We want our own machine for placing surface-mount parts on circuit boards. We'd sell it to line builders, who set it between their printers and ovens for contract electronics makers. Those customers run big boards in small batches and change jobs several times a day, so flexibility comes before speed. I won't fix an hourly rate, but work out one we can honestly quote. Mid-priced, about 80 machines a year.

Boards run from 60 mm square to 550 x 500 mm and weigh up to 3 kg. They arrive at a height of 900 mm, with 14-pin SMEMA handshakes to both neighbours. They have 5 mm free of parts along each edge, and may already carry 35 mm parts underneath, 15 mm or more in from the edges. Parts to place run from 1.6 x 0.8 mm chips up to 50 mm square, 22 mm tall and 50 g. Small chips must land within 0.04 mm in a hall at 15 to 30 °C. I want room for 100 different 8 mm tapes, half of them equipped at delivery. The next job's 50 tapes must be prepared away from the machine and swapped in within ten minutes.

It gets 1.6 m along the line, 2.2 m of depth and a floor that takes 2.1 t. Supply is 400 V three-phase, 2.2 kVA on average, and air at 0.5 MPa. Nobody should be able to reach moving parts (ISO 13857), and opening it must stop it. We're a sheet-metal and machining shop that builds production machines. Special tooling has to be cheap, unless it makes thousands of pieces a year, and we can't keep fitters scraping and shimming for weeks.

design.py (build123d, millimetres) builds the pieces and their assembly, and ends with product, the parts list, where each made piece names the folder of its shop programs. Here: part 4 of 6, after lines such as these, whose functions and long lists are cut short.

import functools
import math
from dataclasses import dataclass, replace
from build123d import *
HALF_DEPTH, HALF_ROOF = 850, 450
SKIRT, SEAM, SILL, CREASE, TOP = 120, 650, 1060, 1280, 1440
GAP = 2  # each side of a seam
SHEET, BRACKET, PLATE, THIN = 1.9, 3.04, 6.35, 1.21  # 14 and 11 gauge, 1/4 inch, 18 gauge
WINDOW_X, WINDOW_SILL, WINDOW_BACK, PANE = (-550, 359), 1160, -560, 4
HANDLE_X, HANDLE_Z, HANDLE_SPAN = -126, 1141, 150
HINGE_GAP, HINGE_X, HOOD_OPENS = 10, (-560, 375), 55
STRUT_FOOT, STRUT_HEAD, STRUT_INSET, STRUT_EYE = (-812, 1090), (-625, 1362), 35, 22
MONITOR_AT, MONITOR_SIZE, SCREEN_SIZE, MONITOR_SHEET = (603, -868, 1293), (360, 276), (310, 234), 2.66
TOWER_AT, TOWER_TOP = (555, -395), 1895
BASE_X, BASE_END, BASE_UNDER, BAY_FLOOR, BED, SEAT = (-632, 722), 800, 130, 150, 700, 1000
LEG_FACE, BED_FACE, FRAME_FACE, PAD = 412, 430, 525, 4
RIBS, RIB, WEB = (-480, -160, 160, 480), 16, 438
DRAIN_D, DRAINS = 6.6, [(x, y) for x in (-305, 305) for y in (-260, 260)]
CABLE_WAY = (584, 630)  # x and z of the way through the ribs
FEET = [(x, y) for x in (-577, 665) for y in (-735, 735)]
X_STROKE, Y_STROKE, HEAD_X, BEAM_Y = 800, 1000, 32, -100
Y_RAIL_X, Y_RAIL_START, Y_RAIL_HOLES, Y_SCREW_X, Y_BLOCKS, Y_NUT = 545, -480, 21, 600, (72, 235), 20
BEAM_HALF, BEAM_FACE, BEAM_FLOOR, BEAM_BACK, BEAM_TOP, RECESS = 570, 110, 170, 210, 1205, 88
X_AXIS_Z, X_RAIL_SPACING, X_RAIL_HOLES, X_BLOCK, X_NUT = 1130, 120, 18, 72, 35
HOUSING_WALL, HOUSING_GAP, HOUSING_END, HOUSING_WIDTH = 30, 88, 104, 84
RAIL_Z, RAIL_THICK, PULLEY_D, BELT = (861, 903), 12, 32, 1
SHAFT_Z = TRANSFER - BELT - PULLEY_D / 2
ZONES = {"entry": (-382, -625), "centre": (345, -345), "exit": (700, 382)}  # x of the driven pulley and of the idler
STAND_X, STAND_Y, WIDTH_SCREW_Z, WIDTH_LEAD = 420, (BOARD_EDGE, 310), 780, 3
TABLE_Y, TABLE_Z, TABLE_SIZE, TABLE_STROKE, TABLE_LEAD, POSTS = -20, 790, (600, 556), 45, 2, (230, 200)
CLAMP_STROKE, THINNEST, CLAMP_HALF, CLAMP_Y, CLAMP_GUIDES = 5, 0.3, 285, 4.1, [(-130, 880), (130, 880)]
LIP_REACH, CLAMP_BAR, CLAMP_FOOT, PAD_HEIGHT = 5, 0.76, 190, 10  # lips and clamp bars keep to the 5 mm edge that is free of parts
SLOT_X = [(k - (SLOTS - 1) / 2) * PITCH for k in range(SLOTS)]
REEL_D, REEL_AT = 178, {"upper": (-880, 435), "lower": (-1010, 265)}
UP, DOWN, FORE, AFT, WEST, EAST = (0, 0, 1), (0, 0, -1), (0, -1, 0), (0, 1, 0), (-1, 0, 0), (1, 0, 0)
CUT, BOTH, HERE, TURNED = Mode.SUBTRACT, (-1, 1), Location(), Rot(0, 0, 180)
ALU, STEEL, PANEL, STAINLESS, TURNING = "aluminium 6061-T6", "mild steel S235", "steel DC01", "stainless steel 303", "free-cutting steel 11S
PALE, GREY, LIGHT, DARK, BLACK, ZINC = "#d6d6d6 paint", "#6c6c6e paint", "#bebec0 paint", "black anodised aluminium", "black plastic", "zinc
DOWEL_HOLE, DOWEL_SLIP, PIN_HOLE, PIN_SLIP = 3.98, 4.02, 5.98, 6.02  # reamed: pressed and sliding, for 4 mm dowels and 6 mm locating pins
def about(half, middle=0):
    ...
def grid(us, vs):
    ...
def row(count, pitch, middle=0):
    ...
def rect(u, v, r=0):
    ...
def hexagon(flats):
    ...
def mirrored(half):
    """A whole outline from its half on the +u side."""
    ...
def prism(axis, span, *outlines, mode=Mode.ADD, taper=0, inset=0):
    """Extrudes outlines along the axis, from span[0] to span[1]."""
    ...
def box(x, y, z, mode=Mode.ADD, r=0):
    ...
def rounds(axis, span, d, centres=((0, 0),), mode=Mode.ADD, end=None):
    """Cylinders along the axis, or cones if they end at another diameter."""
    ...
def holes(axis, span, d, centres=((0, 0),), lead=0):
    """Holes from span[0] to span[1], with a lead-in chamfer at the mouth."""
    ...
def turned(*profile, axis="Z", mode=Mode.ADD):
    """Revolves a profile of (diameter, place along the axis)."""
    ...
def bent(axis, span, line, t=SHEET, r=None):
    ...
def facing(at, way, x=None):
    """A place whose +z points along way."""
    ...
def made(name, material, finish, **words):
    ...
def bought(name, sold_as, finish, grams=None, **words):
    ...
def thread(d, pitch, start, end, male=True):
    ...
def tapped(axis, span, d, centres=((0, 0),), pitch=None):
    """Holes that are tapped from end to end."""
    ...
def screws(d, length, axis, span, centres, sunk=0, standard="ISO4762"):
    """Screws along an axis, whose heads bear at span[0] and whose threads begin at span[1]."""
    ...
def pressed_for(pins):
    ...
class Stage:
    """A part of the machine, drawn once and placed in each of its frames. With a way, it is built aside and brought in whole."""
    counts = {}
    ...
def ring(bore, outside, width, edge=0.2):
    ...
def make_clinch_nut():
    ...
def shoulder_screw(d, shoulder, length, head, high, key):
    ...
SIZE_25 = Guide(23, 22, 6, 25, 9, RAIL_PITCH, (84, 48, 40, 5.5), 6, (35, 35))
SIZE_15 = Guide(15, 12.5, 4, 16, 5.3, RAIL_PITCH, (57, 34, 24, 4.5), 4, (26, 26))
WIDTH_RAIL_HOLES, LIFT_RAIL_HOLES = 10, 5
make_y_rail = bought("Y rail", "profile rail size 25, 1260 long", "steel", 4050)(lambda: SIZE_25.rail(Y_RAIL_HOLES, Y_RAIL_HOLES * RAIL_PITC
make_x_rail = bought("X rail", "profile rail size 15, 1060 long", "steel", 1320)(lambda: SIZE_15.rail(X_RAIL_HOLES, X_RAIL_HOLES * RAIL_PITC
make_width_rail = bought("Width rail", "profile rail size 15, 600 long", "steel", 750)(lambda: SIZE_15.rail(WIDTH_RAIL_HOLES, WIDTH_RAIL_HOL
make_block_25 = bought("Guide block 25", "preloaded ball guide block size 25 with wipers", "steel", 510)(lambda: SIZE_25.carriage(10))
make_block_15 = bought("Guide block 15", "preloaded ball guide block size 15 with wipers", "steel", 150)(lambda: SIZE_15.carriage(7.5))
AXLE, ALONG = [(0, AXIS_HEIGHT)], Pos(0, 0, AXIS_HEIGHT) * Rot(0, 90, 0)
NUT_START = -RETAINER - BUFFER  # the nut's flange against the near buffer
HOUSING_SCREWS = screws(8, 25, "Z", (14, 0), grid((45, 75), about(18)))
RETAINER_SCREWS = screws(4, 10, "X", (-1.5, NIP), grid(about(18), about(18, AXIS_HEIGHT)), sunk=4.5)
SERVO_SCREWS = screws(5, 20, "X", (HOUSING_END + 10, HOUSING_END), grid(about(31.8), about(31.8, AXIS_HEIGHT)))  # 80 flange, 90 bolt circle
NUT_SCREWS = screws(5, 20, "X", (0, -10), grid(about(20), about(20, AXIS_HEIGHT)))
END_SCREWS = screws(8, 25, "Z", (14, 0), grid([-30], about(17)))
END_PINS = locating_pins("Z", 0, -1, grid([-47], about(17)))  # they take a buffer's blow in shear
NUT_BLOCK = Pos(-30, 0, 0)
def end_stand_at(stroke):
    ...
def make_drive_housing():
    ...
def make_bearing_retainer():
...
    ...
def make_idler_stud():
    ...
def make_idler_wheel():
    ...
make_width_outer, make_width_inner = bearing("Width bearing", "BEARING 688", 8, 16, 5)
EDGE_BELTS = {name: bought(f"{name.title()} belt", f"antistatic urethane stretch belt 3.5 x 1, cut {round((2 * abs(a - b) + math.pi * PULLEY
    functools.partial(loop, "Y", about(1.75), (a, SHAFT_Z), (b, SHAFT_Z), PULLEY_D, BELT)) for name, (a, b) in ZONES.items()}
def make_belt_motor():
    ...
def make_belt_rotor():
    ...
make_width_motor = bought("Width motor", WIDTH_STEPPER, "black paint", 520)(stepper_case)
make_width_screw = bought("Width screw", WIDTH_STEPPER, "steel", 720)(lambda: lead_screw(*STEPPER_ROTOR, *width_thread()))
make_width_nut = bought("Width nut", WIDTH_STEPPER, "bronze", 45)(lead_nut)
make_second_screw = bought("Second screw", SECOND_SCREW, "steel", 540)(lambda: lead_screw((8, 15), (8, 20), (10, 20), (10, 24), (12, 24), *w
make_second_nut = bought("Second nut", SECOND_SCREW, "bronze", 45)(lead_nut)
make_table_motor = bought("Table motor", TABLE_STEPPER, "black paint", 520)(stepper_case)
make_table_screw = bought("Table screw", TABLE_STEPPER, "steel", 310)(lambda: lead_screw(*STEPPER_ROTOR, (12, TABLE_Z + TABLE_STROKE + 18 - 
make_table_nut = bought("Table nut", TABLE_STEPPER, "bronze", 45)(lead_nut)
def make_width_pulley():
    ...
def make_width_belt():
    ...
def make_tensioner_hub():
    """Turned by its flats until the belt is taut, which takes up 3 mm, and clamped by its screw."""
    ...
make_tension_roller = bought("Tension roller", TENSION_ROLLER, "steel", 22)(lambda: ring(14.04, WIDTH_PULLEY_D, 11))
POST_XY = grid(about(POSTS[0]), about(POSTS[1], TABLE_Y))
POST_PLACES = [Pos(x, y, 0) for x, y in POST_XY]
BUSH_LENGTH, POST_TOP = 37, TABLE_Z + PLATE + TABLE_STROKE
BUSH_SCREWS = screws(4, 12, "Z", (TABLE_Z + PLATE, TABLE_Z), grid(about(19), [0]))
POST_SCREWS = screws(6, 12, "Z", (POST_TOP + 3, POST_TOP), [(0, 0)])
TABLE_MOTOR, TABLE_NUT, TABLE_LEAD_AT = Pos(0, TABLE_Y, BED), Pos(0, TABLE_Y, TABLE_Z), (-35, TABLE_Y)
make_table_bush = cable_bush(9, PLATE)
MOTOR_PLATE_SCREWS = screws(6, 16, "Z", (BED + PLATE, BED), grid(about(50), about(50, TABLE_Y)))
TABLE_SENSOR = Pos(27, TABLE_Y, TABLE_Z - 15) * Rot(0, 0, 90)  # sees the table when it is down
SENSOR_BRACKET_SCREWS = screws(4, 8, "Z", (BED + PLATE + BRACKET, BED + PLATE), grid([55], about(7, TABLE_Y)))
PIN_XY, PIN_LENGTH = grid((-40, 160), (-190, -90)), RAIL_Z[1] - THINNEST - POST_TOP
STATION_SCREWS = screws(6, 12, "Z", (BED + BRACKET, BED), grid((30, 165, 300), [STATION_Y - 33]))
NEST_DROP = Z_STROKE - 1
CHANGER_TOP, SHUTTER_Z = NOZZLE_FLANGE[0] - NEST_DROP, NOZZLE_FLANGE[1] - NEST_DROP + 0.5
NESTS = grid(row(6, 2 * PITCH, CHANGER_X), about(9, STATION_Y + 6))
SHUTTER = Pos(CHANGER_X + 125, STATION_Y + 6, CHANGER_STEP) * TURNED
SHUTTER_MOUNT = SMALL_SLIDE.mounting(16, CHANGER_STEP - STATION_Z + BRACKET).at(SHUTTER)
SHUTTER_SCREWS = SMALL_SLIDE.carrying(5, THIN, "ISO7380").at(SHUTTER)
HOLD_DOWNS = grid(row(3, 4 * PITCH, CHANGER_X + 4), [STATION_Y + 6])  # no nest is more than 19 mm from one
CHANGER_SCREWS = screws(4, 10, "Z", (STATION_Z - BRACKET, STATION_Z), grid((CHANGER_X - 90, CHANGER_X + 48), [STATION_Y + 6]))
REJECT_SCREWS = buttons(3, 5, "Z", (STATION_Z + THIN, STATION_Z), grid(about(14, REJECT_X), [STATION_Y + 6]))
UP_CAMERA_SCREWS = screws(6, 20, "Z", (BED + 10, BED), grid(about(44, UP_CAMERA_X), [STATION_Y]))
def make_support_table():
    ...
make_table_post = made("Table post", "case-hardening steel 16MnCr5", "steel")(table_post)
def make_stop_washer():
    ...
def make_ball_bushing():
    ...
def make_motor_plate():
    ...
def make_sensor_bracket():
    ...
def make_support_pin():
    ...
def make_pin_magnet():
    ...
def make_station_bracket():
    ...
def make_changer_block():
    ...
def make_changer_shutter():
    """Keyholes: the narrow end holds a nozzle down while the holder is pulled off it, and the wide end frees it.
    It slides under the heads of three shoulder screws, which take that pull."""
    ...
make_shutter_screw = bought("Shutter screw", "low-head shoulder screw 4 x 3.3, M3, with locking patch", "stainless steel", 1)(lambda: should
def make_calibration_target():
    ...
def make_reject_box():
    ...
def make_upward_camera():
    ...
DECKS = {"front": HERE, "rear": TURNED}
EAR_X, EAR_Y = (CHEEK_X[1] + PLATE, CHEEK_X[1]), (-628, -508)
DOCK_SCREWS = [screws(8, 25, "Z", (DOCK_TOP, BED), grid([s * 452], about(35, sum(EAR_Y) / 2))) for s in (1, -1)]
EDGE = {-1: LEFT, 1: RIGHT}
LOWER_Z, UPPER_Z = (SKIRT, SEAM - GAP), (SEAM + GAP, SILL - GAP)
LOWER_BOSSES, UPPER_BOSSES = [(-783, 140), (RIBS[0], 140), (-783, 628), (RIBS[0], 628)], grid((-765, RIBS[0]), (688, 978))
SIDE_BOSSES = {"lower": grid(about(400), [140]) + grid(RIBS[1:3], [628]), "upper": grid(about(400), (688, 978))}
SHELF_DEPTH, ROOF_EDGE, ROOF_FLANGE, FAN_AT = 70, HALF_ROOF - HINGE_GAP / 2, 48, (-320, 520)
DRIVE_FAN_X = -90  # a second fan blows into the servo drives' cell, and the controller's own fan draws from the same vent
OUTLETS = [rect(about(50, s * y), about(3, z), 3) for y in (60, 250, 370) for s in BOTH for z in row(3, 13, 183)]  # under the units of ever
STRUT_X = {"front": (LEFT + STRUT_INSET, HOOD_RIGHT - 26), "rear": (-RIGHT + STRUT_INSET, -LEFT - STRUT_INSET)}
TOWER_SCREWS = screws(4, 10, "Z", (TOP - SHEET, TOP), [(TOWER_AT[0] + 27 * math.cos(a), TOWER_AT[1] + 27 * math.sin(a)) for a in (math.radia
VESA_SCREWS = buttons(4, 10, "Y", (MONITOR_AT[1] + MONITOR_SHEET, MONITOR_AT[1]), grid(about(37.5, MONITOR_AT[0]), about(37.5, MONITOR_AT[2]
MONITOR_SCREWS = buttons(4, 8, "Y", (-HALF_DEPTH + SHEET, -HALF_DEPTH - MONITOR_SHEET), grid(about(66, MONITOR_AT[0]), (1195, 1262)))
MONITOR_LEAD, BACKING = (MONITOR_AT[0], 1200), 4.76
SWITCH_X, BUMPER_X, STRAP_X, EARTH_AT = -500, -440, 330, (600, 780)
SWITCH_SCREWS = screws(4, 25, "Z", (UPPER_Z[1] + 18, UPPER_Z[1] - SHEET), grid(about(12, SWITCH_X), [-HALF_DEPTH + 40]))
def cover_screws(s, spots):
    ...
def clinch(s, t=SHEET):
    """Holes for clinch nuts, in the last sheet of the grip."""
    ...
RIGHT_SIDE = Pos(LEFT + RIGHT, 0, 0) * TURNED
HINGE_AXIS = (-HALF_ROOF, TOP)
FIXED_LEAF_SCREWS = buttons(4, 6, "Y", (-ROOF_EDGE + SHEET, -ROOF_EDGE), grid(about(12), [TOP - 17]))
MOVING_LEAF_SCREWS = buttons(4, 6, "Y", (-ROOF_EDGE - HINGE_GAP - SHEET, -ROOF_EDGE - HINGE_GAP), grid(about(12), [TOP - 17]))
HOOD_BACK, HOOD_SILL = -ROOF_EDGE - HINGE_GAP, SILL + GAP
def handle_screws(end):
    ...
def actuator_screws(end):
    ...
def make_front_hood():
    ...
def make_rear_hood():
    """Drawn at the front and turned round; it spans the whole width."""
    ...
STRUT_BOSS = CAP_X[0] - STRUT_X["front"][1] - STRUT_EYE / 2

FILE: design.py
@made("Strut boss", STEEL, PALE)
def make_strut_boss():
    with BuildPart() as p:
        turned((6, 0), (19, 0), (20, 0.5), (20, STRUT_BOSS), (6, STRUT_BOSS))
        thread(6, 1, (0, 0, 0), (0, 0, STRUT_BOSS), male=False)
    return p.part


def strut_length(angle):
    hinge = Vector(0, *HINGE_AXIS)
    return (hinge + (Vector(0, *STRUT_HEAD) - hinge).rotate(Axis.X, -angle) - Vector(0, *STRUT_FOOT)).length


STRUT_SHUT, STRUT_STROKE = strut_length(0), strut_length(HOOD_OPENS) - strut_length(0)
STRUT_WAY = (Vector(0, *STRUT_HEAD) - Vector(0, *STRUT_FOOT)).normalized()
STRUT_FORCE = {"front": 90, "rear": 115}  # N: a hood stays shut by its weight, and stays up once it is well open
GAS_SPRINGS = {end: f"gas spring 18 x 8, {force} N, with end damping and eyes" for end, force in STRUT_FORCE.items()}


def strut_eye(z):
    rounds("X", about(STRUT_EYE / 2 - 0.1), 15, [(0, z)])
    holes("X", about(STRUT_EYE / 2), 8.05, [(0, z)])


def strut_rod():
    piston = STRUT_SHUT - 205 + STRUT_STROKE
    with BuildPart() as p:
        turned((0, 5), (8, 5), (8, piston), (15, piston), (15, piston + 10), (0, piston + 10))
        strut_eye(0)
    return p.part


def strut_tube():
    with BuildPart() as p:
        turned((8.04, STRUT_SHUT - 217), (18, STRUT_SHUT - 217), (18, STRUT_SHUT - 18), (8, STRUT_SHUT - 14), (8, STRUT_SHUT - 5), (0, STRUT_SHUT - 5), (0, STRUT_SHUT - 22), (15.04, STRUT_SHUT - 22), (15.04, STRUT_SHUT - 205), (8.04, STRUT_SHUT - 205))
        strut_eye(STRUT_SHUT)
    return p.part


STRUT_RODS = {end: bought(f"{end.title()} strut rod", sold_as, "chrome", 120)(strut_rod) for end, sold_as in GAS_SPRINGS.items()}
STRUT_TUBES = {end: bought(f"{end.title()} strut tube", sold_as, "black paint", 150)(strut_tube) for end, sold_as in GAS_SPRINGS.items()}


@bought("Shoulder screw", "shoulder screw 8 x 22, M6, with locking patch", "blackened steel", 16)
def make_shoulder_screw():
    return shoulder_screw(6, 8, STRUT_EYE, 13, 5.5, 4)


HINGE = "stainless butt hinge 40 long, leaves tapped M4"


def hinge_leaf(s, spans, tapped):
    y, z = HINGE_AXIS
    box(about(20), (y + s, y + s * HINGE_GAP / 2), (z - 26, z - 4.5))
    for span in spans:
        box(span, (y + s, y + s * 4), (z - 5, z))
        rounds("X", span, 8, [HINGE_AXIS])
    tapped.tap(4)


@bought("Fixed leaf", HINGE, "stainless steel", 38)
def make_fixed_leaf():
    with BuildPart() as p:
        hinge_leaf(1, [(-20, -10.05), (10.05, 20)], FIXED_LEAF_SCREWS)
        rounds("X", about(20), 4, [HINGE_AXIS])
    return p.part


@bought("Moving leaf", HINGE, "stainless steel", 34)
def make_moving_leaf():
    with BuildPart() as p:
        hinge_leaf(-1, [about(10)], MOVING_LEAF_SCREWS)
        holes("X", about(10), 4.05, [HINGE_AXIS])
    return p.part


@bought("Hood handle", "bow handle 168 x 24, M5 at 150", "#0c0c0c plastic", 60, material="PA6")
def make_hood_handle():
    half, y = HANDLE_SPAN / 2 + 9, -HALF_DEPTH
    with BuildPart() as p:
        prism("Z", about(12, HANDLE_Z), [(-half, y), (-half, y - 30, 10), (half, y - 30, 10), (half, y), (half - 18, y), (half - 18, y - 21, 5), (18 - half, y - 21, 5), (18 - half, y)])
        handle_screws("front").at(Pos(-HANDLE_X, 0, 0)).tap()
    return p.part


@bought("Hood bumper", "FOOT 12x4", "black rubber")
def make_hood_bumper():
    with BuildPart() as p:
        rounds("Z", (0, -2 * GAP), 12)
    return p.part


@bought("Hood switch", "two-channel coded magnetic safety switch 24 V, 10 mm reach", "#e8c020 plastic", 40)
def make_hood_switch():
    with BuildPart() as p:
        box(about(18, SWITCH_X), about(12, -HALF_DEPTH + 40), (UPPER_Z[1], UPPER_Z[1] + 18), r=2)
        SWITCH_SCREWS.clear()
    return p.part


@bought("Switch actuator", "coded magnet for a safety switch", "#e8c020 plastic", 15)
def make_switch_actuator():
    with BuildPart() as p:
        box(about(18), about(8, 14 - HALF_DEPTH), (HOOD_SILL + SHEET, UPPER_Z[1] + 18), r=2)
        actuator_screws("front").at(Pos(-SWITCH_X, 0, 0)).tap(8)
    return p.part


# ======== Monitor, tower and controls
MONITOR, TOWER = "15 inch touch monitor 24 V, VESA 75", "three-colour signal tower 24 V, 38 mm, on a pole"
MONITOR_FRONT = MONITOR_AT[1] - 36


@bought("Monitor", MONITOR, "#161616 plastic", 3200)
def make_monitor():
    x, y, z = MONITOR_AT
    with BuildPart() as p:
        prism("Y", (MONITOR_FRONT, y), rect(about(MONITOR_SIZE[0] / 2, x), about(MONITOR_SIZE[1] / 2, z), 14))
        fillet(p.faces().sort_by(Axis.Y)[0].edges(), 3)
        prism("Y", (MONITOR_FRONT, MONITOR_FRONT + 4), rect(about(SCREEN_SIZE[0] / 2, x), about(SCREEN_SIZE[1] / 2, z)), mode=CUT)
        VESA_SCREWS.tap(9)
    return p.part


@bought("Screen", MONITOR, "#33477a plastic", 400)
def make_screen():
    with BuildPart() as p:
        prism("Y", (MONITOR_FRONT + 1.5, MONITOR_FRONT + 4), rect(about(SCREEN_SIZE[0] / 2, MONITOR_AT[0]), about(SCREEN_SIZE[1] / 2, MONITOR_AT[2])))
    return p.part


@made("Monitor bracket", PANEL, "black paint")
def make_monitor_bracket():
    hat = mirrored([(50, MONITOR_AT[1] + MONITOR_SHEET), (50, -HALF_DEPTH), (76, -HALF_DEPTH)][::-1])
    with BuildPart() as p:
        bent("Z", (1180, 1345), [(MONITOR_AT[0] + x, y) for x, y in hat], MONITOR_SHEET)
        holes("Y", (MONITOR_AT[1], MONITOR_AT[1] + MONITOR_SHEET), 24, [MONITOR_LEAD])
        VESA_SCREWS.clear()
        clinch(MONITOR_SCREWS, MONITOR_SHEET)
    return p.part


LAMP, LAMP_D = 39, 38
LAMPS_AT = TOWER_TOP - 14 - 3 * LAMP


@bought("Tower pole", TOWER, "#dcdcdc plastic", 330)
def make_tower_pole():
    with BuildPart() as p:
        turned((12, TOP - 5), (13.8, TOP - 5), (13.8, TOP), (88, TOP), (88, TOP + 12), (84, TOP + 14), (28, TOP + 14), (28, TOP + 48), (19, TOP + 52), (19, 1645), (LAMP_D, 1657), (LAMP_D, LAMPS_AT), (10, LAMPS_AT),
               (10, TOWER_TOP - 14), (LAMP_D, TOWER_TOP - 14), (LAMP_D, TOWER_TOP - 3), (LAMP_D - 6, TOWER_TOP), (0, TOWER_TOP), (0, 1700), (12, 1700))
        TOWER_SCREWS.at(Pos(-TOWER_AT[0], -TOWER_AT[1], 0)).tap(11)
    return p.part


make_green_lamp, make_amber_lamp, make_red_lamp = [bought(f"{name} lamp", TOWER, f"{colour} plastic", 30)(lambda: ring(10, LAMP_D, LAMP, 0.4)) for name, colour in (("Green", "#10b09a"), ("Amber", "#eed9a0"), ("Red", "#d8108c"))]

def panel_device(name, sold_as, colour, grams, hole, depth, *front, bar=None, square=None):
    """A control for a round hole. It points along z from the panel's face; front is its profile from the rim inward."""
    def make():
        with BuildPart() as p:
            turned((0, -depth), (hole - 1, -depth), (hole - 1, -12), (hole, -12), (hole, 0), *front, (0, front[-1][1]))
            if square:
                box(about(square / 2), about(square / 2), (0, 6), r=2)
            if bar:
                box(about(bar[0] / 2), about(bar[1] / 2), (front[-1][1], front[-1][1] + bar[2]), r=bar[0] / 3)
            thread(hole, 1, (0, 0, 0), (0, 0, -12))
        return p.part
    return bought(name, sold_as, f"{colour} plastic", grams)(make)


def panel_nut(d):
    def make():
        with BuildPart() as p:
            prism("Z", (0, 4), hexagon(d + 4))
            holes("Z", (0, 4), d)
            thread(d, 1, (0, 0, 0), (0, 0, 4), male=False)
        return p.part
    return bought(f"Panel nut M{d}", f"panel nut M{d}x1", ZINC, d / 4)(make)


PANEL_NUTS = {d: panel_nut(d) for d in (8, 16, 22)}
make_start_button = panel_device("Green button", "lit push button 16 mm, 24 V, green", "#10b09a", 10, 16, 30, (18, 0), (18, 5), (14, 7))
make_pause_button = panel_device("Red button", "lit push button 16 mm, 24 V, red", "#d8108c", 10, 16, 30, (18, 0), (18, 5), (14, 7))
make_stop_button = panel_device("Stop button", "emergency stop 22 mm, two opening contacts, twist release", "#e00808", 55, 22, 42, (22, 0.8), (28, 0.8), (28, 16), (40, 18), (40, 26), (30, 31))
make_stop_ring = bought("Stop ring", "emergency stop ring 58 mm", "#e6d28c plastic", 3, material="PVC")(lambda: ring(22.2, 58, 0.8, 0.1))
make_usb_port = panel_device("USB port", "panel USB socket with cap", "#101010", 14, 16, 28, (26, 0), (26, 7), (22, 9))
make_aux_port = panel_device("Service port", "panel socket for the feeder setting lead, 24 V", "#101010", 12, 16, 24, (21, 0), (21, 6), (17, 8))
make_key_switch = panel_device("Key switch", "maintenance key switch 16 mm, 24 V", "#ececec", 20, 16, 32, (22, 0), (22, 5), (18, 7), bar=(2, 9, 2))
make_air_knob = panel_device("Air valve", "panel air shut-off valve 0.5 MPa", "#b4b4b4", 60, 22, 40, (38, 0), (38, 9), (34, 11), bar=(6, 32, 6))
make_pilot_lamp = panel_device("Pilot lamp", "pilot lamp 8 mm, 24 V", "#ececec", 4, 8, 22, (14, 0), (14, 2), (8, 5))
make_isolator = panel_device("Isolator", "three-pole rotary isolator 400 V 20 A, lockable", "#0c0c0c", 150, 22, 48, (58, 0), (58, 14), (54, 17), bar=(11, 52, 16), square=64)
make_mains_inlet = panel_device("Mains inlet", "keyed panel plug, three phases and earth, 400 V 16 A", "#202020", 70, 22, 30, (34, 0), (34, 6), (28, 6), (28, 24))
make_line_socket = panel_device("Line socket", "SMEMA 14-pin panel socket", "#202020", 25, 22, 24, (30, 0), (30, 4), (24, 4), (24, 16))
make_air_inlet = panel_device("Air inlet", "bulkhead push-in union for 8 mm tube", "#b8b8b8", 25, 16, 24, (20, 0), (20, 5), (15, 5), (15, 18))

# ======== Electrical racks in the side bays. A rack lies on z = 0 with x to the right and y up; its units hang behind it.
RACKS = {s: facing((BASE_X[s > 0], 0, 0), (s, 0, 0), (0, s, 0)) for s in BOTH}
RACK_SCREWS = screws(5, 12, "Z", (BRACKET, 0), grid(RIBS[1:3], (200, 570)))
FAN_SCREWS = screws(4, 10, "Z", (BRACKET, 0), grid(about(52.5, FAN_AT[0]), about(52.5, FAN_AT[1])))
FANS = {1: [HERE, Pos(DRIVE_FAN_X - FAN_AT[0], 0, 0)], -1: [HERE]}  # they blow inward
# A hand reaches the upper units' plugs over the rack's edge, and those of the lower ones through these holes.
HAND_HOLES = {1: [((-130, 130), (398, 452)), ((-425, -210), (376, 452)), ((180, 244), (362, 432))], -1: [((-410, -230), (380, 452))]}


@dataclass(frozen=True)
class Unit:
    name: str
    sold_as: str
    colour: str
    grams: float
    size: tuple  # wide, high, deep
    spots: list
    window: tuple = ()  # cut in the rack, where the unit is set or reset

    def screws(self):
        return screws(4, 10, "Z", (BRACKET, 0), [(s * (self.size[0] / 2 - 8), s * (self.size[1] / 2 - 8)) for s in BOTH])

    def places(self):
        return [Pos(x, y, 0) for x, y in self.spots]

    def terminal(self, side, k=0):
        """Where leads end, on top of the unit, in the machine's frame."""
        return (RACKS[side] * Pos(self.spots[k][0], self.spots[k][1] + self.size[1] / 2 + 8, 10 - self.size[2])).position

    @functools.cached_property
    def make(self):
        def make_unit():
            wide, high, deep = self.size
            with BuildPart() as p:
                box(about(wide / 2), about(high / 2), (0, -deep), r=2)
                box(about(wide / 2 - 4), about(high / 2 + 8), (16 - deep, 4 - deep))  # keyed plug-in terminals
                self.screws().tap(9)
            return p.part
        return bought(self.name, self.sold_as, self.colour, self.grams)(make_unit)


BREAKER = Unit("Breaker", "three-pole circuit breaker 400 V 10 A with earth-leakage trip", "#e0e0e0 plastic", 600, (75, 110, 75), [(390, 510)], (66, 46))
FILTER = Unit("Mains filter", "three-phase mains filter 400 V 10 A", "aluminium", 900, (60, 150, 70), [(280, 490)])
EARTH_BAR = Unit("Earth bar", "eight-way earth terminal block, bonded through its screws", "#9ab820 plastic", 90, (70, 40, 30), [(212, 330)])
CONTACTOR = Unit("Contactor", "four-pole contactor 200 V 18 A, coil 24 V, with mirror contacts", "#70747a plastic", 380, (45, 80, 90), [(110, 520), (55, 520)])
SAFETY_RELAY = Unit("Safety relay", "two-channel safety relay 24 V with monitored reset, instant and 0.3 s delayed contacts", "#e8c020 plastic", 220, (36, 100, 115), [(-10, 520)], (26, 56))
SERVO_DRIVE = Unit("Servo drive", "servo drive 200 V 1 kW, 6 A, 18 A peak, with linear scale input, quick-stop input, braking resistor and dynamic brake", "#2c2e32 plastic", 1700, (64, 170, 180), [(x, 300) for x in row(3, 90)], (44, 120))
SUPPLY_24 = Unit("Supply 24 V", "fused power supply 200 V to 24 V 20 A, with a circuit protector on each output", "aluminium", 1300, (85, 125, 130), [(-390, 300)])
SUPPLY_48 = Unit("Supply 48 V", "fused power supply 200 V to 48 V 20 A, with a circuit protector on each output", "aluminium", 2200, (110, 125, 150), [(-260, 300)])
COMPUTER = Unit("Controller", "industrial computer 24 V 120 W with motion, vision and input/output cards", "#3c3e44 paint", 9500, (270, 330, 160), [(0, 370)], (200, 260))
STEPPER_DRIVE = Unit("Stepper drive", "eight-axis stepper drive 48 V, 3 A an axis", "#2c2e32 plastic", 900, (190, 130, 60), [(-320, 300)])
REGULATOR = Unit("Air regulator", "filter regulator 0.5 MPa with pressure switch and distributor", "#c8ccd0 paint", 800, (80, 170, 80), [(380, 460)], (60, 120))
DUMP_VALVE = Unit("Dump valve", "monitored two-channel safety dump valve 24 V, with soft start, silencer and distributor", "#e8c020 plastic", 700, (60, 110, 80), [(260, 490)])
TRANSFORMER_SCREWS = screws(8, 20, "Z", (BAY_FLOOR + 6, BAY_FLOOR), grid((510, 620), (207, 433)))
TRANSFORMER_TOP = (600, 320, 358)


@bought("Transformer", "three-phase transformer 400 / 200 V, 2.5 kVA, with covered terminals and secondary fuses", "#5a5c60 paint", 27000)
def make_transformer():
    x, y, z = TRANSFORMER_TOP
    with BuildPart() as p:
        box((490, 640), about(125, y), (BAY_FLOOR, BAY_FLOOR + 6), r=4)
        box((490, 640), about(100, y), (BAY_FLOOR + 6, z - 8), r=2)
        box(about(10, x), about(90, y), (z - 8, z))
        TRANSFORMER_SCREWS.clear()
    return p.part


UNITS = {1: [BREAKER, FILTER, EARTH_BAR, CONTACTOR, SAFETY_RELAY, SERVO_DRIVE, SUPPLY_24, SUPPLY_48], -1: [COMPUTER, STEPPER_DRIVE, REGULATOR, DUMP_VALVE]}


def rack(s):
    with BuildPart() as p:
        box(about(440), (160, 600), (0, BRACKET), r=6)
        holes("Z", (0, BRACKET), 114, [(FAN_AT[0] + place.position.X, FAN_AT[1]) for place in FANS[s]])
        prism("Z", (0, BRACKET), *OUTLETS, *[rect(x, y, 12) for x, y in HAND_HOLES[s]], mode=CUT)
        prism("Z", (0, BRACKET), *[rect(about(unit.window[0] / 2, x), about(unit.window[1] / 2, y), 4) for unit in UNITS[s] if unit.window for x, y in unit.spots], mode=CUT)
        for fixing in (RACK_SCREWS, FAN_SCREWS.at(*FANS[s]), *[unit.screws().at(*unit.places()) for unit in UNITS[s]]):
            fixing.clear()
    return p.part


make_power_rack = made("Power rack", "galvanised steel DX51D", ZINC)(lambda: rack(1))
make_control_rack = made("Control rack", "galvanised steel DX51D", ZINC)(lambda: rack(-1))


@bought("Fan", "axial fan 120 x 38, 24 V 5 W, with finger guards", BLACK, 260)
def make_fan():
    with BuildPart() as p:
        box(about(60, FAN_AT[0]), about(60, FAN_AT[1]), (0, -38), r=5)
        holes("Z", (0, -38), 114, [FAN_AT])
        rounds("Z", (-2, -36), 48, [FAN_AT])
        for k in row(11, 10):
            box(about(0.9, FAN_AT[0] + k), about(58, FAN_AT[1]), (-2, -4))
        FAN_SCREWS.tap(9)
    return p.part


# ======== Base and feet
FOOT_PAD, STEM_TOP = 34, BASE_UNDER + 42
STEM_SCREWS = screws(8, 20, "Z", (12, FOOT_PAD - 10), [(0, 0)])
JACK_SCREWS = screws(8, 30, "Z", (32, 14), [(-58, 0), (-20, -54.5)])


@made("Foot pad", STEEL, "#77787a paint")
def make_foot_pad():
    with BuildPart() as p:
        turned((15, 0), (145, 0), (145, 11), (139, 14), (96, 14), (72, FOOT_PAD), (26.1, FOOT_PAD), (26.1, FOOT_PAD - 10), (9, FOOT_PAD - 10), (9, 12), (15, 12))
        JACK_SCREWS.tap(14)
    return p.part


@made("Foot stem", "steel C45", "#606164 paint")
def make_foot_stem():
    with BuildPart() as p:
        turned((0, FOOT_PAD - 10), (24, FOOT_PAD - 10), (26, FOOT_PAD - 9), (26, FOOT_PAD), (56, FOOT_PAD + 0.5), (56, FOOT_PAD + 14), (42, FOOT_PAD + 21), (42, 110), (19.5, 110), (19.5, 115), (24, 115), (24, STEM_TOP - 2), (20, STEM_TOP), (0, STEM_TOP))
        holes("Y", about(22), 10.5, [(0, 80)])  # for a tommy bar
        STEM_SCREWS.tap()
        thread(24, 3, (0, 0, 115), (0, 0, STEM_TOP))
    return p.part


@made("Foot nut", TURNING, "blackened steel")
def make_foot_nut():
    """A jam nut: it is run up against the base once the machine is level."""
    with BuildPart() as p:
        turned((24, BASE_UNDER - 14), (66, BASE_UNDER - 14), (76, BASE_UNDER - 9), (76, BASE_UNDER), (24, BASE_UNDER))
        holes("Z", (BASE_UNDER - 14, BASE_UNDER), 6.5, grid(about(24), [0]))  # for a pin spanner
        thread(24, 3, (0, 0, BASE_UNDER - 14), (0, 0, BASE_UNDER), male=False)
    return p.part


def base_pads():
    """The machined seats: (x, y, top)."""
    return ([((s * (FRAME_FACE + 1), s * 628), (-640, 782), SEAT) for s in BOTH] + [(about(56, s * STAND_X), (-324, 334), BED) for s in BOTH]
            + [(about(246), about(216, TABLE_Y), BED), ((-186, 323), (-417, -332), BED)]
            + [((s * 432, s * 472), (sy * (EAR_Y[0] - 4), sy * (EAR_Y[1] + 4)), BED) for s in BOTH for sy in BOTH])


def base_hull(stock=0):
    """The casting's outside, drafted upward from its underside; stock is left on the seats."""
    lean = math.tan(math.radians(1.05))
    with BuildPart() as p:
        step = FRAME_FACE - lean * (SEAT - BED)
        prism("Y", about(BASE_END), [(BASE_X[0], BASE_UNDER), (BASE_X[1], BASE_UNDER), (BASE_X[1], SEAT - PAD), (FRAME_FACE, SEAT - PAD), (step, BED - PAD, 8), (-step, BED - PAD, 8), (-FRAME_FACE, SEAT - PAD), (BASE_X[0], SEAT - PAD)])
        prism("X", BASE_X, mirrored([(BASE_END, BASE_UNDER), (BASE_END - lean * (SEAT - BASE_UNDER), SEAT)]), mode=Mode.INTERSECT)
        prism("Z", (BASE_UNDER, BED), *[rect(about(LEG_FACE), (sy * BED_FACE, sy * 900), 20) for sy in BOTH], mode=CUT, taper=-1.05)
        for x, y, z in base_pads():
            prism("Z", (z - PAD, z + stock), rect(x, y), taper=2)
    return p.part


def base_pockets():
    """What the cores leave open: left, right and under the bed."""
    def pocket(x, y, z, draw=Axis.X):
        with BuildPart(mode=Mode.PRIVATE) as room:
            box(x, y, z)
            fillet(room.edges().filter_by(draw), 14)
            chamfer(room.faces().filter_by(draw).edges(), 8)
        return room.part
    walls = [-775 - RIB / 2, *RIBS, 775 + RIB / 2]
    sides = []
    for s, face in zip(BOTH, BASE_X):
        out = face + s * 40
        with BuildPart(mode=Mode.PRIVATE) as core:
            add([pocket((s * WEB, out), (a + RIB / 2, b - RIB / 2), (BAY_FLOOR, BED - 20)) for a, b in zip(walls, walls[1:])])
            rounds("Z", (140, STEM_TOP + 3), 60, [f for f in FEET if f[0] * s > 0], CUT)  # bosses of the feet
            add([pocket((s * (FRAME_FACE + 16), out), y, (BED - PAD, SEAT - 40)) for y in ((-768, -416), (436, 768))])
            add(pocket((s * 490, out), (-400, 420), (BED - PAD, SEAT - 50)))  # the conveyor's tunnel
            prism("Y", about(810), rect((s * 470, face - s * 30), about(30, CABLE_WAY[1]), 25))  # cable way through the ribs
            prism("Z", (BED - 30, BED + 10), *[rect(about(28, s * CABLE_WAY[0]), about(35, y), 20) for y in (-620, 0, 620)])  # and up through the deck
        sides.append(core.part)
    with BuildPart(mode=Mode.PRIVATE) as under:
        add([pocket((s * 150, s * 422), y, (90, BED - 20), Axis.Z) for s in BOTH for y in ((-404, -7), (7, 404))] + [pocket(about(136), about(404), (90, BED - 20), Axis.Z)])
        rounds("Z", (BED - 30, BED + 10), 84, [(0, TABLE_Y)])
    return [*sides, under.part]


def cover_bosses():
    spots = [(sy * y, z) for y, z in LOWER_BOSSES + UPPER_BOSSES for sy in BOTH] + SIDE_BOSSES["lower"] + SIDE_BOSSES["upper"]
    return {s: cover_screws(s, spots) for s in BOTH}


def base_blank(stock=0):
    with BuildPart() as p:
        add(base_hull(stock))
        add(base_pockets(), mode=CUT)
        for s, fixing in cover_bosses().items():
            prism("X", (BASE_X[s > 0], EDGE[s] - s * SHEET), *[rect(about(7, v.Y), about(7, v.Z)) for v in fixing.spots])
    return p.part


@made("Base", "cast iron", "#58595c paint")
def make_base():
    """One casting: a ribbed bed between two side frames, which bridge the conveyor and carry the Y rails."""
    with BuildPart() as p:
        add(base_blank())
        blind = (SIZE_25.screws(Y_RAIL_HOLES).at(*Y_RAILS), HOUSING_SCREWS.at(*Y_DRIVES.values()), END_SCREWS.at(*[d * end_stand_at(Y_STROKE) for d in Y_DRIVES.values()]), SENSOR_SCREWS.at(*Y_SENSORS),
                 SIZE_15.screws(WIDTH_RAIL_HOLES).at(*WIDTH_RAILS), STAND_SCREWS.at(*STANDS), MOTOR_PLATE_SCREWS, STATION_SCREWS, UP_CAMERA_SCREWS,
                 *cover_bosses().values(), *[RACK_SCREWS.at(rack_at) for rack_at in RACKS.values()])
        add([hole for s in blind for hole in s.tapped()] + [hole for s in DOCK_SCREWS for hole in s.at(*DECKS.values()).tapped(20)], mode=CUT)
        TRANSFORMER_SCREWS.tap(BAY_FLOOR - BASE_UNDER)
        pressed_for(END_PINS.at(*[d * end_stand_at(Y_STROKE) for d in Y_DRIVES.values()]))
        Y_DATUM.bore(DOWEL_HOLE, Y_DATUM.grip, Y_DATUM.length)
        tapped("Z", (BED, BED - 20), 10, POST_XY)
        holes("Z", (BED, BED - 20), DRAIN_D, DRAINS)
        tapped("Z", (BASE_UNDER, STEM_TOP + 3), 24, FEET, pitch=3)
    return p.part


# ======== Assembly, in the order of building
if __name__ == "__main__":
    machine = Stage("machine")
    feet = Stage("foot", machine, {f"foot {k + 1}": Pos(x, y, 0) for k, (x, y) in enumerate(FEET)}, way=DOWN, travel=60)
    table_drive = Stage("table drive", machine, way=UP, travel=400)
    table = Stage("table", machine, body="table", way=UP, travel=300)
    pins = Stage("support pin", machine, {f"pin {k + 1}": Pos(x, y, TABLE_Z + PLATE) for k, (x, y) in enumerate(PIN_XY)}, "table", UP, 250)
    legs = Stage("leg", machine, {side: REAR_RAIL * leg for side, leg in zip(("left", "right"), LEGS)}, "rear rail", AFT, 360)
    front_rail = Stage("front conveyor", machine, {"": FRONT_RAIL}, way=EAST, travel=1400)
    rear_rail = Stage("rear conveyor", machine, {"": REAR_RAIL}, "rear rail", EAST, 1400)
    front_zones = Stage("front zone", front_rail, {name: FRONT_RAIL * Pos(x, 0, SHAFT_Z) for name, (x, _) in ZONES.items()}, "{} shaft")
    rear_zones = Stage("rear zone", rear_rail, {name: REAR_RAIL * Pos(x, 0, SHAFT_Z) for name, (x, _) in ZONES.items()}, "{} rear pulley")
    front_idlers = Stage("front idler", front_rail, {name: FRONT_RAIL * facing((x, 0, SHAFT_Z), AFT) for name, (_, x) in ZONES.items()})
    rear_idlers = Stage("rear idler", rear_rail, {name: REAR_RAIL * facing((x, 0, SHAFT_Z), FORE) for name, (_, x) in ZONES.items()})
    clamps = {"front": Stage("clamp", front_rail), "rear": Stage("clamp", rear_rail, {"": REAR_RAIL * TURNED})}
    stopper = Stage("stopper", machine, {"": FRONT_RAIL}, way=DOWN, travel=70)
    station = Stage("station", machine, way=UP, travel=350)
    beam = Stage("beam", machine, {"": BEAM}, "beam", UP, 120)
    saddles = Stage("saddle", beam, {side: BEAM * place for side, place in zip(("left", "right"), SADDLES)}, way=DOWN, travel=60)
    x_drive = Stage("X drive", machine, {"": BEAM * X_DRIVE}, "beam", UP, 110)
    x_motor = Stage("X motor", machine, x_drive.frames, "beam")
    y_drives = Stage("Y drive", machine, Y_DRIVES, way=[(0, 0, 13), (30, 0, 0), (0, 0, 110)])  # under the X motor, then down on the pins
    y_motors = Stage("Y motor", machine, Y_DRIVES)
    carriage = Stage("carriage", machine, {"": HEAD}, "head")
    head = Stage("head", machine, {"": HEAD}, "head", UP, 330)
    spindle_frames = {f"nozzle {k + 1}": HEAD * place for k, place in enumerate(SPINDLES)}
    spindles = Stage("spindle", head, spindle_frames)
    deck = Stage("deck", head, way=UP, travel=130)
    z_drives = Stage("Z drive", deck, spindle_frames)
    fork = Stage("fork", head, body="sensor lift", way=DOWN, travel=160)
    laser = Stage("laser", head, body="sensor lift", way=FORE, travel=120)
    shelf = Stage("shelf", head, way=UP, travel=60)
    racks = {s: Stage(f"{name} rack", machine, {"": RACKS[s]}, way=UP, travel=220) for s, name in ((1, "power"), (-1, "control"))}
    panels = {name: Stage(f"{name} panel", machine, way=way, travel=450) for name, way in (("front left", FORE), ("rear left", AFT), ("control", FORE), ("inlet", AFT))}
    side_covers = Stage("side cover", machine, {"left": HERE, "right": RIGHT_SIDE}, way=WEST, travel=60)
    roof = Stage("roof", machine, way=UP, travel=450)
    cap = Stage("cap", roof, way=FORE, travel=60)
    monitor = Stage("monitor", cap, way=FORE, travel=60)
    hoods = {end: Stage("hood", roof, {end: frame}, "{} hood", FORE, 100) for end, frame in DECKS.items()}
    hinges = {end: Stage("hinges", roof, {end: frame}) for end, frame in DECKS.items()}
    strut_frames = {f"{end} {side}": DECKS[end] * Pos(x, 0, 0) for end, xs in STRUT_X.items() for side, x in zip(("left", "right"), xs)}
    struts = {(end, s): Stage("strut", roof, {f"{end} {side}": strut_frames[f"{end} {side}"]}) for end in DECKS for s, side in zip(BOTH, ("left", "right"))}
    strut_feet = {key: Stage("strut foot", machine, stage.frames) for key, stage in struts.items()}
    banks = Stage("bank", machine, DECKS, way=FORE, travel=450)
    docks = Stage("dock", machine, DECKS)
    front_bank, rear_bank = [Stage("bank", banks, {end: frame}) for end, frame in DECKS.items()]
    cheeks = {s: Stage("cheek", banks) for s in (1, -1)}
    trolley = Stage("trolley", front_bank, way=DOWN, travel=120)
    tiers = {tier: Stage(f"{tier} tier", trolley, way=UP, travel=500) for tier in REEL_AT}
    waste_bin = Stage("bin", machine, body="bin", way=FORE, travel=600)
    rear_guard = Stage("rear guard", machine, way=AFT, travel=60)
    feeders = Stage("feeder", machine, {f"slot {k + 1}": Pos(x, 0, 0) for k, x in enumerate(SLOT_X)}, way=FORE, travel=680)

    inward, outward, along_strut = facing((0, 0, 0), AFT, EAST), facing((0, 0, 0), FORE, EAST), facing((0, *STRUT_FOOT), STRUT_WAY, EAST)

    def flipped(y=None, z=None):
        """The place of the left one of a pair, turned about the line through y or z."""
        return Pos(0, 2 * y, 0) * TURNED if z is None else Pos(0, 0, 2 * z) * Rot(0, 180, 0)

    def control(x, z, sy=-1, lift=0):
        return facing((x, sy * (HALF_DEPTH + lift), z), (0, sy, 0), EAST)

    def stud_on_panel(sy):
        return facing((EARTH_AT[0], sy * (HALF_DEPTH - SHEET), EARTH_AT[1]), (0, -sy, 0))

    hood_stud, roof_stud = facing((STRAP_X, HOOD_BACK - SHEET, TOP - 17), FORE), facing((STRAP_X, 30 - ROOF_EDGE, TOP - SHEET), DOWN)
    skins, windows = {"front": make_front_hood, "rear": make_rear_hood}, {"front": Pos(sum(WINDOW_X) / 2, 0, 0), "rear": Pos(-sum(WINDOW_X) / 2, 0, 0)}

    def nuts(stage, s, to):
        return stage.put(make_clinch_nut, *s.places(s.grip, 1), way=s.way, travel=6, press=to)

    def each(stage, sets):
        return [part for s in sets for part in stage.fix(s)]

    assembly = Compound(children=[
        *machine.put(make_base),  # Base
        *feet.put(make_foot_stem),  # Foot stem
        *feet.put(make_foot_nut),  # Foot nut
        *feet.put(make_foot_pad, way=DOWN),  # Foot pad
        *feet.fix(STEM_SCREWS),  # Screw M8x20
        *feet.fix(JACK_SCREWS),  # Screw M8x30
        # Support table
        *table_drive.put(make_motor_plate),  # Motor plate
        *table_drive.put(make_table_motor, TABLE_MOTOR, way=DOWN, travel=160),  # Table motor
        *table_drive.put(make_table_screw, TABLE_MOTOR, body="table screw", unit=True),  # Table screw
        *table_drive.put(make_table_nut, TABLE_NUT, body="table", unit=True),  # Table nut
        *table_drive.fix(NEMA_23_SCREWS.at(TABLE_MOTOR)),  # Screw M4x12
        *table_drive.put(make_table_bush, Pos(*TABLE_LEAD_AT, BED + PLATE), press=make_motor_plate),  # Cable bush 9
        *table_drive.put(make_sensor_bracket),  # Sensor bracket
        *table_drive.fix(SENSOR_BRACKET_SCREWS),  # Screw M4x8
        *table_drive.put(make_limit_sensor, TABLE_SENSOR),  # Limit sensor
        *table_drive.fix(SENSOR_SCREWS.at(TABLE_SENSOR)),  # Screw M3x16
        *machine.fix(MOTOR_PLATE_SCREWS),  # Screw M6x16
        *machine.put(make_table_post, *POST_PLACES),  # Table post
        *table.put(make_support_table),  # Support table
        *table.put(make_ball_bushing, *POST_PLACES, way=DOWN),  # Ball bushing
        *table.fix(BUSH_SCREWS.at(*POST_PLACES)),  # Screw M4x12
        *machine.fix(LEAD_NUT_SCREWS.at(TABLE_NUT), "table"),  # Screw M4x12
        *machine.put(make_stop_washer, *[place * Pos(0, 0, POST_TOP) for place in POST_PLACES]),  # Stop washer
        *machine.fix(POST_SCREWS.at(*POST_PLACES)),  # Screw M6x12
        *pins.put(make_support_pin),  # Support pin
        *pins.put(make_pin_magnet, way=DOWN, glue=make_support_pin, magnet=(table, make_support_table)),  # Pin magnet
        # Width adjustment
        *machine.put(make_width_rail, *WIDTH_RAILS),  # Width rail
        *machine.fix(SIZE_15.screws(WIDTH_RAIL_HOLES).at(*WIDTH_RAILS)),  # Screw M4x16
        *machine.put(make_bearing_stand, STANDS[0]),  # Bearing stand
        *machine.put(make_motor_stand, STANDS[1]),  # Motor stand
        *machine.fix(STAND_SCREWS.at(*STANDS[:2])),  # Screw M6x25
        *machine.put(make_width_outer, STANDS[0] * WIDTH_MOTOR * Pos(0, 0, 15), way=AFT, travel=8, press=make_bearing_stand),  # Width bearing outer ring
        *machine.put(make_width_inner, STANDS[0] * WIDTH_MOTOR * Pos(0, 0, 15), body="second screw", unit=True),  # Width bearing inner ring
        *machine.put(make_second_screw, STANDS[0] * WIDTH_MOTOR, way=AFT, travel=20, body="second screw", press=make_width_inner),  # Second screw
        *machine.put(make_second_nut, REAR_RAIL * LEGS[0] * WIDTH_NUT, body="rear rail", unit=True),  # Second nut
        *machine.put(make_width_motor, STANDS[1] * WIDTH_MOTOR, way=FORE, travel=700),  # Width motor
        *machine.put(make_width_screw, STANDS[1] * WIDTH_MOTOR, body="width screw", unit=True),  # Width screw
        *machine.put(make_width_nut, REAR_RAIL * LEGS[1] * WIDTH_NUT, body="rear rail", unit=True),  # Width nut
        *machine.fix(NEMA_23_SCREWS.at(STANDS[1] * WIDTH_MOTOR)),  # Screw M4x12
        *legs.put(make_block_15, LEG_BLOCK),  # Guide block 15
        *legs.put(make_rail_leg),  # Rail leg
        *legs.fix(LEG_SCREWS),  # Screw M4x16
        *machine.fix(LEAD_NUT_SCREWS.at(*[REAR_RAIL * leg * WIDTH_NUT for leg in LEGS]), "rear rail"),  # Screw M4x12
        *machine.put(make_width_outer, STANDS[2] * WIDTH_MOTOR * Pos(0, 0, 15), way=AFT),  # Width bearing outer ring
        *machine.put(make_width_inner, STANDS[2] * WIDTH_MOTOR * Pos(0, 0, 15), body="second screw", unit=True, press=make_second_screw),  # Width bearing inner ring
        *machine.put(make_bearing_stand, STANDS[2], way=AFT, press=make_width_outer),  # Bearing stand
        *machine.put(make_width_outer, STANDS[3] * WIDTH_MOTOR * Pos(0, 0, 15), way=AFT),  # Width bearing outer ring
        *machine.put(make_width_inner, STANDS[3] * WIDTH_MOTOR * Pos(0, 0, 15), body="width screw", unit=True, press=make_width_screw),  # Width bearing inner ring
        *machine.put(make_bearing_stand, STANDS[3], way=AFT, press=make_width_outer),  # Bearing stand
        *machine.fix(STAND_SCREWS.at(*STANDS[2:])),  # Screw M6x25
        *machine.put(make_width_pulley, facing((-STAND_X, STAND_Y[1] + 23, WIDTH_SCREW_Z), AFT), way=AFT, body="second screw", press=make_second_screw),  # Width pulley
        *machine.put(make_width_pulley, facing((STAND_X, STAND_Y[1] + 23, WIDTH_SCREW_Z), AFT), way=AFT, body="width screw", press=make_width_screw),  # Width pulley
        *machine.put(make_tensioner_hub, TENSIONER * Pos(ECCENTRIC, 0, 0), way=AFT),  # Tensioner hub
        *machine.put(make_tension_roller, TENSIONER * Pos(ECCENTRIC, 0, 4.5), body="tension roller", unit=True),  # Tension roller
        *machine.fix(TENSIONER_SCREW.at(STANDS[2])),  # Screw M6x30
        *machine.put(make_width_belt, Pos(0, STAND_Y[1] + 30, 0), way=None),  # Width belt
        *machine.put(make_limit_sensor, STANDS[2] * WIDTH_SENSOR, way=FORE),  # Limit sensor
        *machine.fix(SENSOR_SCREWS.at(STANDS[2] * WIDTH_SENSOR)),  # Screw M3x16
        # Conveyor
        *front_rail.put(make_front_rail),  # Front rail
        *front_rail.put(make_board_sensor, *BOARD_SENSORS, way=AFT),  # Board sensor
        *front_rail.fix(SENSOR_SCREWS.at(*BOARD_SENSORS)),  # Screw M3x16
        *front_zones.put(make_belt_motor, Pos(0, -RAIL_THICK, 0) * outward, way=FORE, body="frame"),  # Belt motor
        *front_zones.put(make_belt_rotor, Pos(0, -RAIL_THICK, 0) * outward, unit=True),  # Belt rotor
        *front_rail.fix(BELT_MOTOR_SCREWS[-1]),  # Screw M3x12
        *front_zones.put(make_drive_pulley, inward, way=AFT, press=make_belt_rotor),  # Drive pulley
        *front_idlers.put(make_idler_stud),  # Idler stud
        *front_idlers.put(make_idler_wheel, body="{} front idler", unit=True),  # Idler wheel
        *front_rail.put(EDGE_BELTS["entry"], Pos(0, 2.05, 0), way=None),  # Entry belt
        *front_rail.put(EDGE_BELTS["centre"], Pos(0, 2.05, 0), way=None),  # Centre belt
        *front_rail.put(EDGE_BELTS["exit"], Pos(0, 2.05, 0), way=None),  # Exit belt
        *rear_rail.put(make_rear_rail),  # Rear rail
        *rear_zones.put(make_belt_motor, Pos(0, RAIL_THICK, 0) * inward, way=AFT, body="rear rail"),  # Belt motor
        *rear_zones.put(make_belt_rotor, Pos(0, RAIL_THICK, 0) * inward, unit=True),  # Belt rotor
        *rear_rail.fix(BELT_MOTOR_SCREWS[1]),  # Screw M3x12
        *rear_zones.put(make_drive_pulley, outward, way=FORE, press=make_belt_rotor),  # Drive pulley
        *rear_idlers.put(make_idler_stud),  # Idler stud
        *rear_idlers.put(make_idler_wheel, body="{} rear idler", unit=True),  # Idler wheel
        *rear_rail.put(EDGE_BELTS["entry"], Pos(0, -2.05, 0), way=None),  # Entry belt
        *rear_rail.put(EDGE_BELTS["centre"], Pos(0, -2.05, 0), way=None),  # Centre belt
        *rear_rail.put(EDGE_BELTS["exit"], Pos(0, -2.05, 0), way=None),  # Exit belt
        *[bar for end, stage in clamps.items() for bar in stage.put(make_clamp_bar, way=AFT, travel=20, body=f"{end} clamp")],  # Clamp bar
        *[pad for end, stage in clamps.items() for pad in stage.put(make_clamp_pad, *[Pos(x, 0, 0) for x in about(CLAMP_FOOT)], way=DOWN, travel=10, body=f"{end} clamp", glue=make_clamp_bar)],  # Clamp pad
        *[screw for stage in clamps.values() for screw in stage.put(make_clamp_screw, *[facing((x, LEDGE, z), AFT) for x, z in CLAMP_GUIDES], way=AFT, travel=12)],  # Clamp bar screw
        *[lip for stage in clamps.values() for lip in stage.put(make_clamp_lip)],  # Clamp lip
        *[screw for stage in clamps.values() for screw in stage.fix(LIP_SCREWS)],  # Button screw M3x6
        *machine.fix(rail_screws(-1).at(FRONT_RAIL)),  # Screw M4x45
        *machine.fix(rail_screws(1).at(REAR_RAIL), "rear rail"),  # Screw M4x45
        *stopper.put(make_stopper_block),  # Stopper block
        *stopper.put(make_small_cylinder, STOPPER, way=AFT),  # Small cylinder
        *stopper.put(make_small_table, STOPPER, body="stopper", unit=True),  # Small slide
        *stopper.fix(STOPPER_SCREWS),  # Screw M3x12
        *stopper.put(make_stopper_finger, way=AFT, body="stopper"),  # Stopper finger
        *stopper.fix(FINGER_SCREWS, "stopper"),  # Button screw M3x6
        *machine.fix(STOPPER_BLOCK_SCREWS.at(FRONT_RAIL)),  # Screw M4x16
        # Stations
        *station.put(make_station_bracket),  # Station bracket
        *station.put(make_changer_block),  # Changer block
        *station.fix(CHANGER_SCREWS),  # Screw M4x10

        *station.put(make_calibration_target, glue=make_changer_block),  # Calibration target
        *station.put(make_nozzle, *[Pos(x, y, -NEST_DROP) for x, y in NESTS[:2]]),  # Nozzle
        *station.put(make_cup_nozzle, *[Pos(x, y, -NEST_DROP) for x, y in NESTS[2:4]]),  # Cup nozzle
        *station.put(make_small_cylinder, SHUTTER),  # Small cylinder
        *station.put(make_small_table, SHUTTER, body="shutter", unit=True),  # Small slide
        *station.fix(SHUTTER_MOUNT),  # Screw M3x16
        *station.put(make_changer_shutter, body="shutter"),  # Changer shutter
        *station.fix(SHUTTER_SCREWS, "shutter"),  # Button screw M3x5
        *station.put(make_shutter_screw, *[Pos(x, y, CHANGER_TOP) for x, y in HOLD_DOWNS], travel=12),  # Shutter screw
        *station.put(make_reject_box),  # Reject box
        *station.fix(REJECT_SCREWS),  # Button screw M3x5
        *machine.fix(STATION_SCREWS),  # Screw M6x12
        *machine.put(make_upward_camera, travel=320),  # Upward camera
        *machine.fix(UP_CAMERA_SCREWS),  # Screw M6x20
        # Y rails and beam
        *machine.pin(Y_DATUM, make_base),  # Dowel
        *machine.put(make_y_rail, *Y_RAILS),  # Y rail
        *machine.fix(SIZE_25.screws(Y_RAIL_HOLES).at(*Y_RAILS)),  # Screw M6x25
        *machine.put(make_y_scale, *[place * Pos(0, 162, SEAT) * Rot(0, 0, 90) for place in Y_READERS], glue=make_base),  # Y scale
        *machine.put(make_limit_sensor, *Y_SENSORS),  # Limit sensor
        *machine.fix(SENSOR_SCREWS.at(*Y_SENSORS)),  # Screw M3x16
        *machine.put(make_block_25, *[BEAM * side * Y_BLOCKS_AT[1] for side in SADDLES], way=FORE, travel=700, body="beam"),  # Guide block 25
        *machine.put(make_block_25, *[BEAM * side * Y_BLOCKS_AT[0] for side in SADDLES], way=FORE, travel=550, body="beam"),  # Guide block 25
        *beam.put(make_beam),  # Beam
        *beam.put(make_x_scale, Pos(0, BEAM_FACE, X_SCALE_Z) * Rot(90, 0, 0), way=FORE, glue=make_beam),  # X scale
        *beam.pin(X_DATUM, make_beam),  # Dowel
        *beam.put(make_x_rail, *X_RAILS, way=FORE),  # X rail
        *beam.fix(SIZE_15.screws(X_RAIL_HOLES).at(*X_RAILS)),  # Screw M4x16
        *beam.put(make_block_15, *[Pos(HEAD_X, 0, 0) * place for place in X_BLOCKS_AT[2:]], way=WEST, travel=680, body="head"),  # Guide block 15
        *beam.put(make_block_15, *[Pos(HEAD_X, 0, 0) * place for place in X_BLOCKS_AT[:2]], way=WEST, travel=540, body="head"),  # Guide block 15
        *saddles.put(make_saddle),  # Saddle
        *saddles.pin(BEAM_PINS, make_saddle),  # Locating pin
        *saddles.pin(LUG_PINS, make_saddle),  # Locating pin
        *saddles.only("left").put(make_y_read_head, Pos(-Y_SCALE_X, 0, 0), way=DOWN),  # Y read head
        *saddles.only("right").put(make_y_read_head, Pos(Y_SCALE_X, 0, 0), way=DOWN),  # Y read head
        *saddles.only("left").fix(Y_READER_SCREWS.at(Pos(-Y_SCALE_X, 0, 0))),  # Screw M3x12
        *saddles.only("right").fix(Y_READER_SCREWS.at(Pos(Y_SCALE_X, 0, 0))),  # Screw M3x12
        *beam.fix(BEAM_SCREWS.at(*SADDLES)),  # Screw M6x16
        *beam.put(make_limit_sensor, *X_SENSORS, way=FORE, travel=80),  # Limit sensor
        *beam.fix(SENSOR_SCREWS.at(*X_SENSORS)),  # Screw M3x16
        *machine.fix(SADDLE_SCREWS.at(*[BEAM * side for side in SADDLES]), "beam"),  # Screw M6x16
        *x_motor.pin(END_PINS.at(end_stand_at(X_STROKE)), (beam, make_beam)),  # Locating pin
        *x_drive.put(make_drive_housing),  # Drive housing
        *x_drive.put(make_thrust_outer, ALONG, way=WEST),  # Thrust bearing outer ring
        *x_drive.put(make_thrust_inner, ALONG, body="x screw", unit=True),  # Thrust bearing inner ring
        *x_drive.put(make_bearing_retainer, way=WEST),  # Bearing retainer
        *x_drive.fix(RETAINER_SCREWS),  # Screw M4x10
        *x_drive.put(make_buffer, Pos(NUT_START, 0, 0) * ALONG, way=WEST, glue=make_bearing_retainer),  # Buffer
        *x_drive.put(make_x_screw, ALONG, way=WEST, travel=100, body="x screw"),  # X screw
        *x_drive.put(make_x_nut, X_NUT_AT * ALONG, body="head", unit=True),  # X nut
        *x_drive.put(make_lock_nut, Pos(22, 0, 0) * ALONG, way=EAST, travel=90, body="x screw"),  # Lock nut
        *x_drive.put(make_x_nut_block, X_NUT_AT * NUT_BLOCK, way=WEST, travel=560, body="head"),  # X nut block
        *x_drive.fix(NUT_SCREWS.at(X_NUT_AT), "head"),  # Screw M5x20
        *x_drive.put(make_buffer, end_stand_at(X_STROKE) * ALONG, way=WEST),  # Buffer
        *x_drive.put(make_end_stand, end_stand_at(X_STROKE), way=WEST, glue=make_buffer),  # End stand
        *x_drive.put(make_tail_outer, end_stand_at(X_STROKE) * Pos(-18, 0, 0) * ALONG, way=WEST),  # Tail bearing outer ring
        *x_drive.put(make_tail_inner, end_stand_at(X_STROKE) * Pos(-18, 0, 0) * ALONG, body="x screw", unit=True, press=make_x_screw),  # Tail bearing inner ring
        *x_motor.fix(HOUSING_SCREWS),  # Screw M8x25
        *x_motor.fix(END_SCREWS.at(end_stand_at(X_STROKE))),  # Screw M8x25
        *y_motors.pin(END_PINS.at(end_stand_at(Y_STROKE)), make_base),  # Locating pin
        *y_drives.put(make_drive_housing),  # Drive housing
        *y_drives.put(make_thrust_outer, ALONG, way=WEST),  # Thrust bearing outer ring
        *y_drives.put(make_thrust_inner, ALONG, body="{} y screw", unit=True),  # Thrust bearing inner ring
        *y_drives.put(make_bearing_retainer, way=WEST),  # Bearing retainer
        *y_drives.fix(RETAINER_SCREWS),  # Screw M4x10
        *y_drives.put(make_buffer, Pos(NUT_START, 0, 0) * ALONG, way=WEST, glue=make_bearing_retainer),  # Buffer
        *y_drives.put(make_y_screw, ALONG, way=WEST, travel=100, body="{} y screw"),  # Y screw
        *y_drives.put(make_y_nut, Y_NUT_AT * ALONG, body="beam", unit=True),  # Y nut
        *y_drives.put(make_lock_nut, Pos(22, 0, 0) * ALONG, way=EAST, travel=90, body="{} y screw"),  # Lock nut
        *y_drives.only("left").put(make_y_nut_block, Y_NUT_AT * NUT_BLOCK, way=WEST, travel=720, body="beam"),  # Y nut block
        *y_drives.only("right").put(make_y_nut_block, Y_NUT_AT * NUT_BLOCK * TURNED, way=WEST, travel=720, body="beam"),  # Y nut block
        *y_drives.fix(NUT_SCREWS.at(Y_NUT_AT), "beam"),  # Screw M5x20
        *y_drives.put(make_buffer, end_stand_at(Y_STROKE) * ALONG, way=WEST),  # Buffer
        *y_drives.put(make_end_stand, end_stand_at(Y_STROKE), way=WEST, glue=make_buffer),  # End stand
        *y_drives.put(make_tail_outer, end_stand_at(Y_STROKE) * Pos(-18, 0, 0) * ALONG, way=WEST),  # Tail bearing outer ring
        *y_drives.put(make_tail_inner, end_stand_at(Y_STROKE) * Pos(-18, 0, 0) * ALONG, body="{} y screw", unit=True, press=make_y_screw),  # Tail bearing inner ring
        *y_motors.fix(HOUSING_SCREWS),  # Screw M8x25
        *y_motors.fix(END_SCREWS.at(end_stand_at(Y_STROKE))),  # Screw M8x25
        *machine.fix(LUG_SCREWS.at(*[BEAM * side for side in SADDLES]), "beam"),  # Screw M6x30
        *y_motors.put(make_coupling, COUPLING_AT, way=EAST, travel=70, body="{} y screw", clamp=(y_drives, make_y_screw)),  # Coupling
        *y_motors.put(make_y_rotor, Pos(HOUSING_END, 0, 0) * ALONG, way=EAST, body="{} y screw", clamp=make_coupling),  # Y rotor
        *y_motors.put(make_y_motor, Pos(HOUSING_END, 0, 0) * ALONG, unit=True),  # Y motor
        *y_motors.fix(SERVO_SCREWS),  # Screw M5x20
        *y_motors.fix(COUPLING_SCREWS.at(COUPLING_AT), "{} y screw"),  # Screw M4x16
        *x_motor.put(make_coupling, COUPLING_AT, way=EAST, travel=70, body="x screw", clamp=(x_drive, make_x_screw)),  # Coupling
        *x_motor.put(make_x_rotor, Pos(HOUSING_END, 0, 0) * ALONG, way=EAST, body="x screw", clamp=make_coupling),  # X rotor
        *x_motor.put(make_x_motor, Pos(HOUSING_END, 0, 0) * ALONG, unit=True),  # X motor
        *x_motor.fix(SERVO_SCREWS),  # Screw M5x20
        *x_motor.fix(COUPLING_SCREWS.at(COUPLING_AT), "x screw"),  # Screw M4x16
        *machine.put(make_chain_tray, BEAM, body="beam"),  # Chain tray
        *machine.fix(TRAY_SCREWS.at(BEAM), "beam"),  # Screw M4x10
        *carriage.put(make_x_read_head, way=FORE),  # X read head
        *carriage.put(make_carriage, way=FORE),  # Carriage
        *carriage.fix(CARRIAGE_SCREWS),  # Screw M4x12
        *carriage.fix(X_NUT_SCREWS.at(Pos(-HEAD_X, 0, 0) * X_DRIVE * X_NUT_AT * NUT_BLOCK)),  # Screw M6x16
        *carriage.fix(X_READER_SCREWS),  # Screw M3x10
        *carriage.put(make_chain_arm),  # Chain arm
        *carriage.fix(ARM_SCREWS),  # Screw M5x12
        # Head
        *head.put(make_spindle_housing),  # Spindle housing
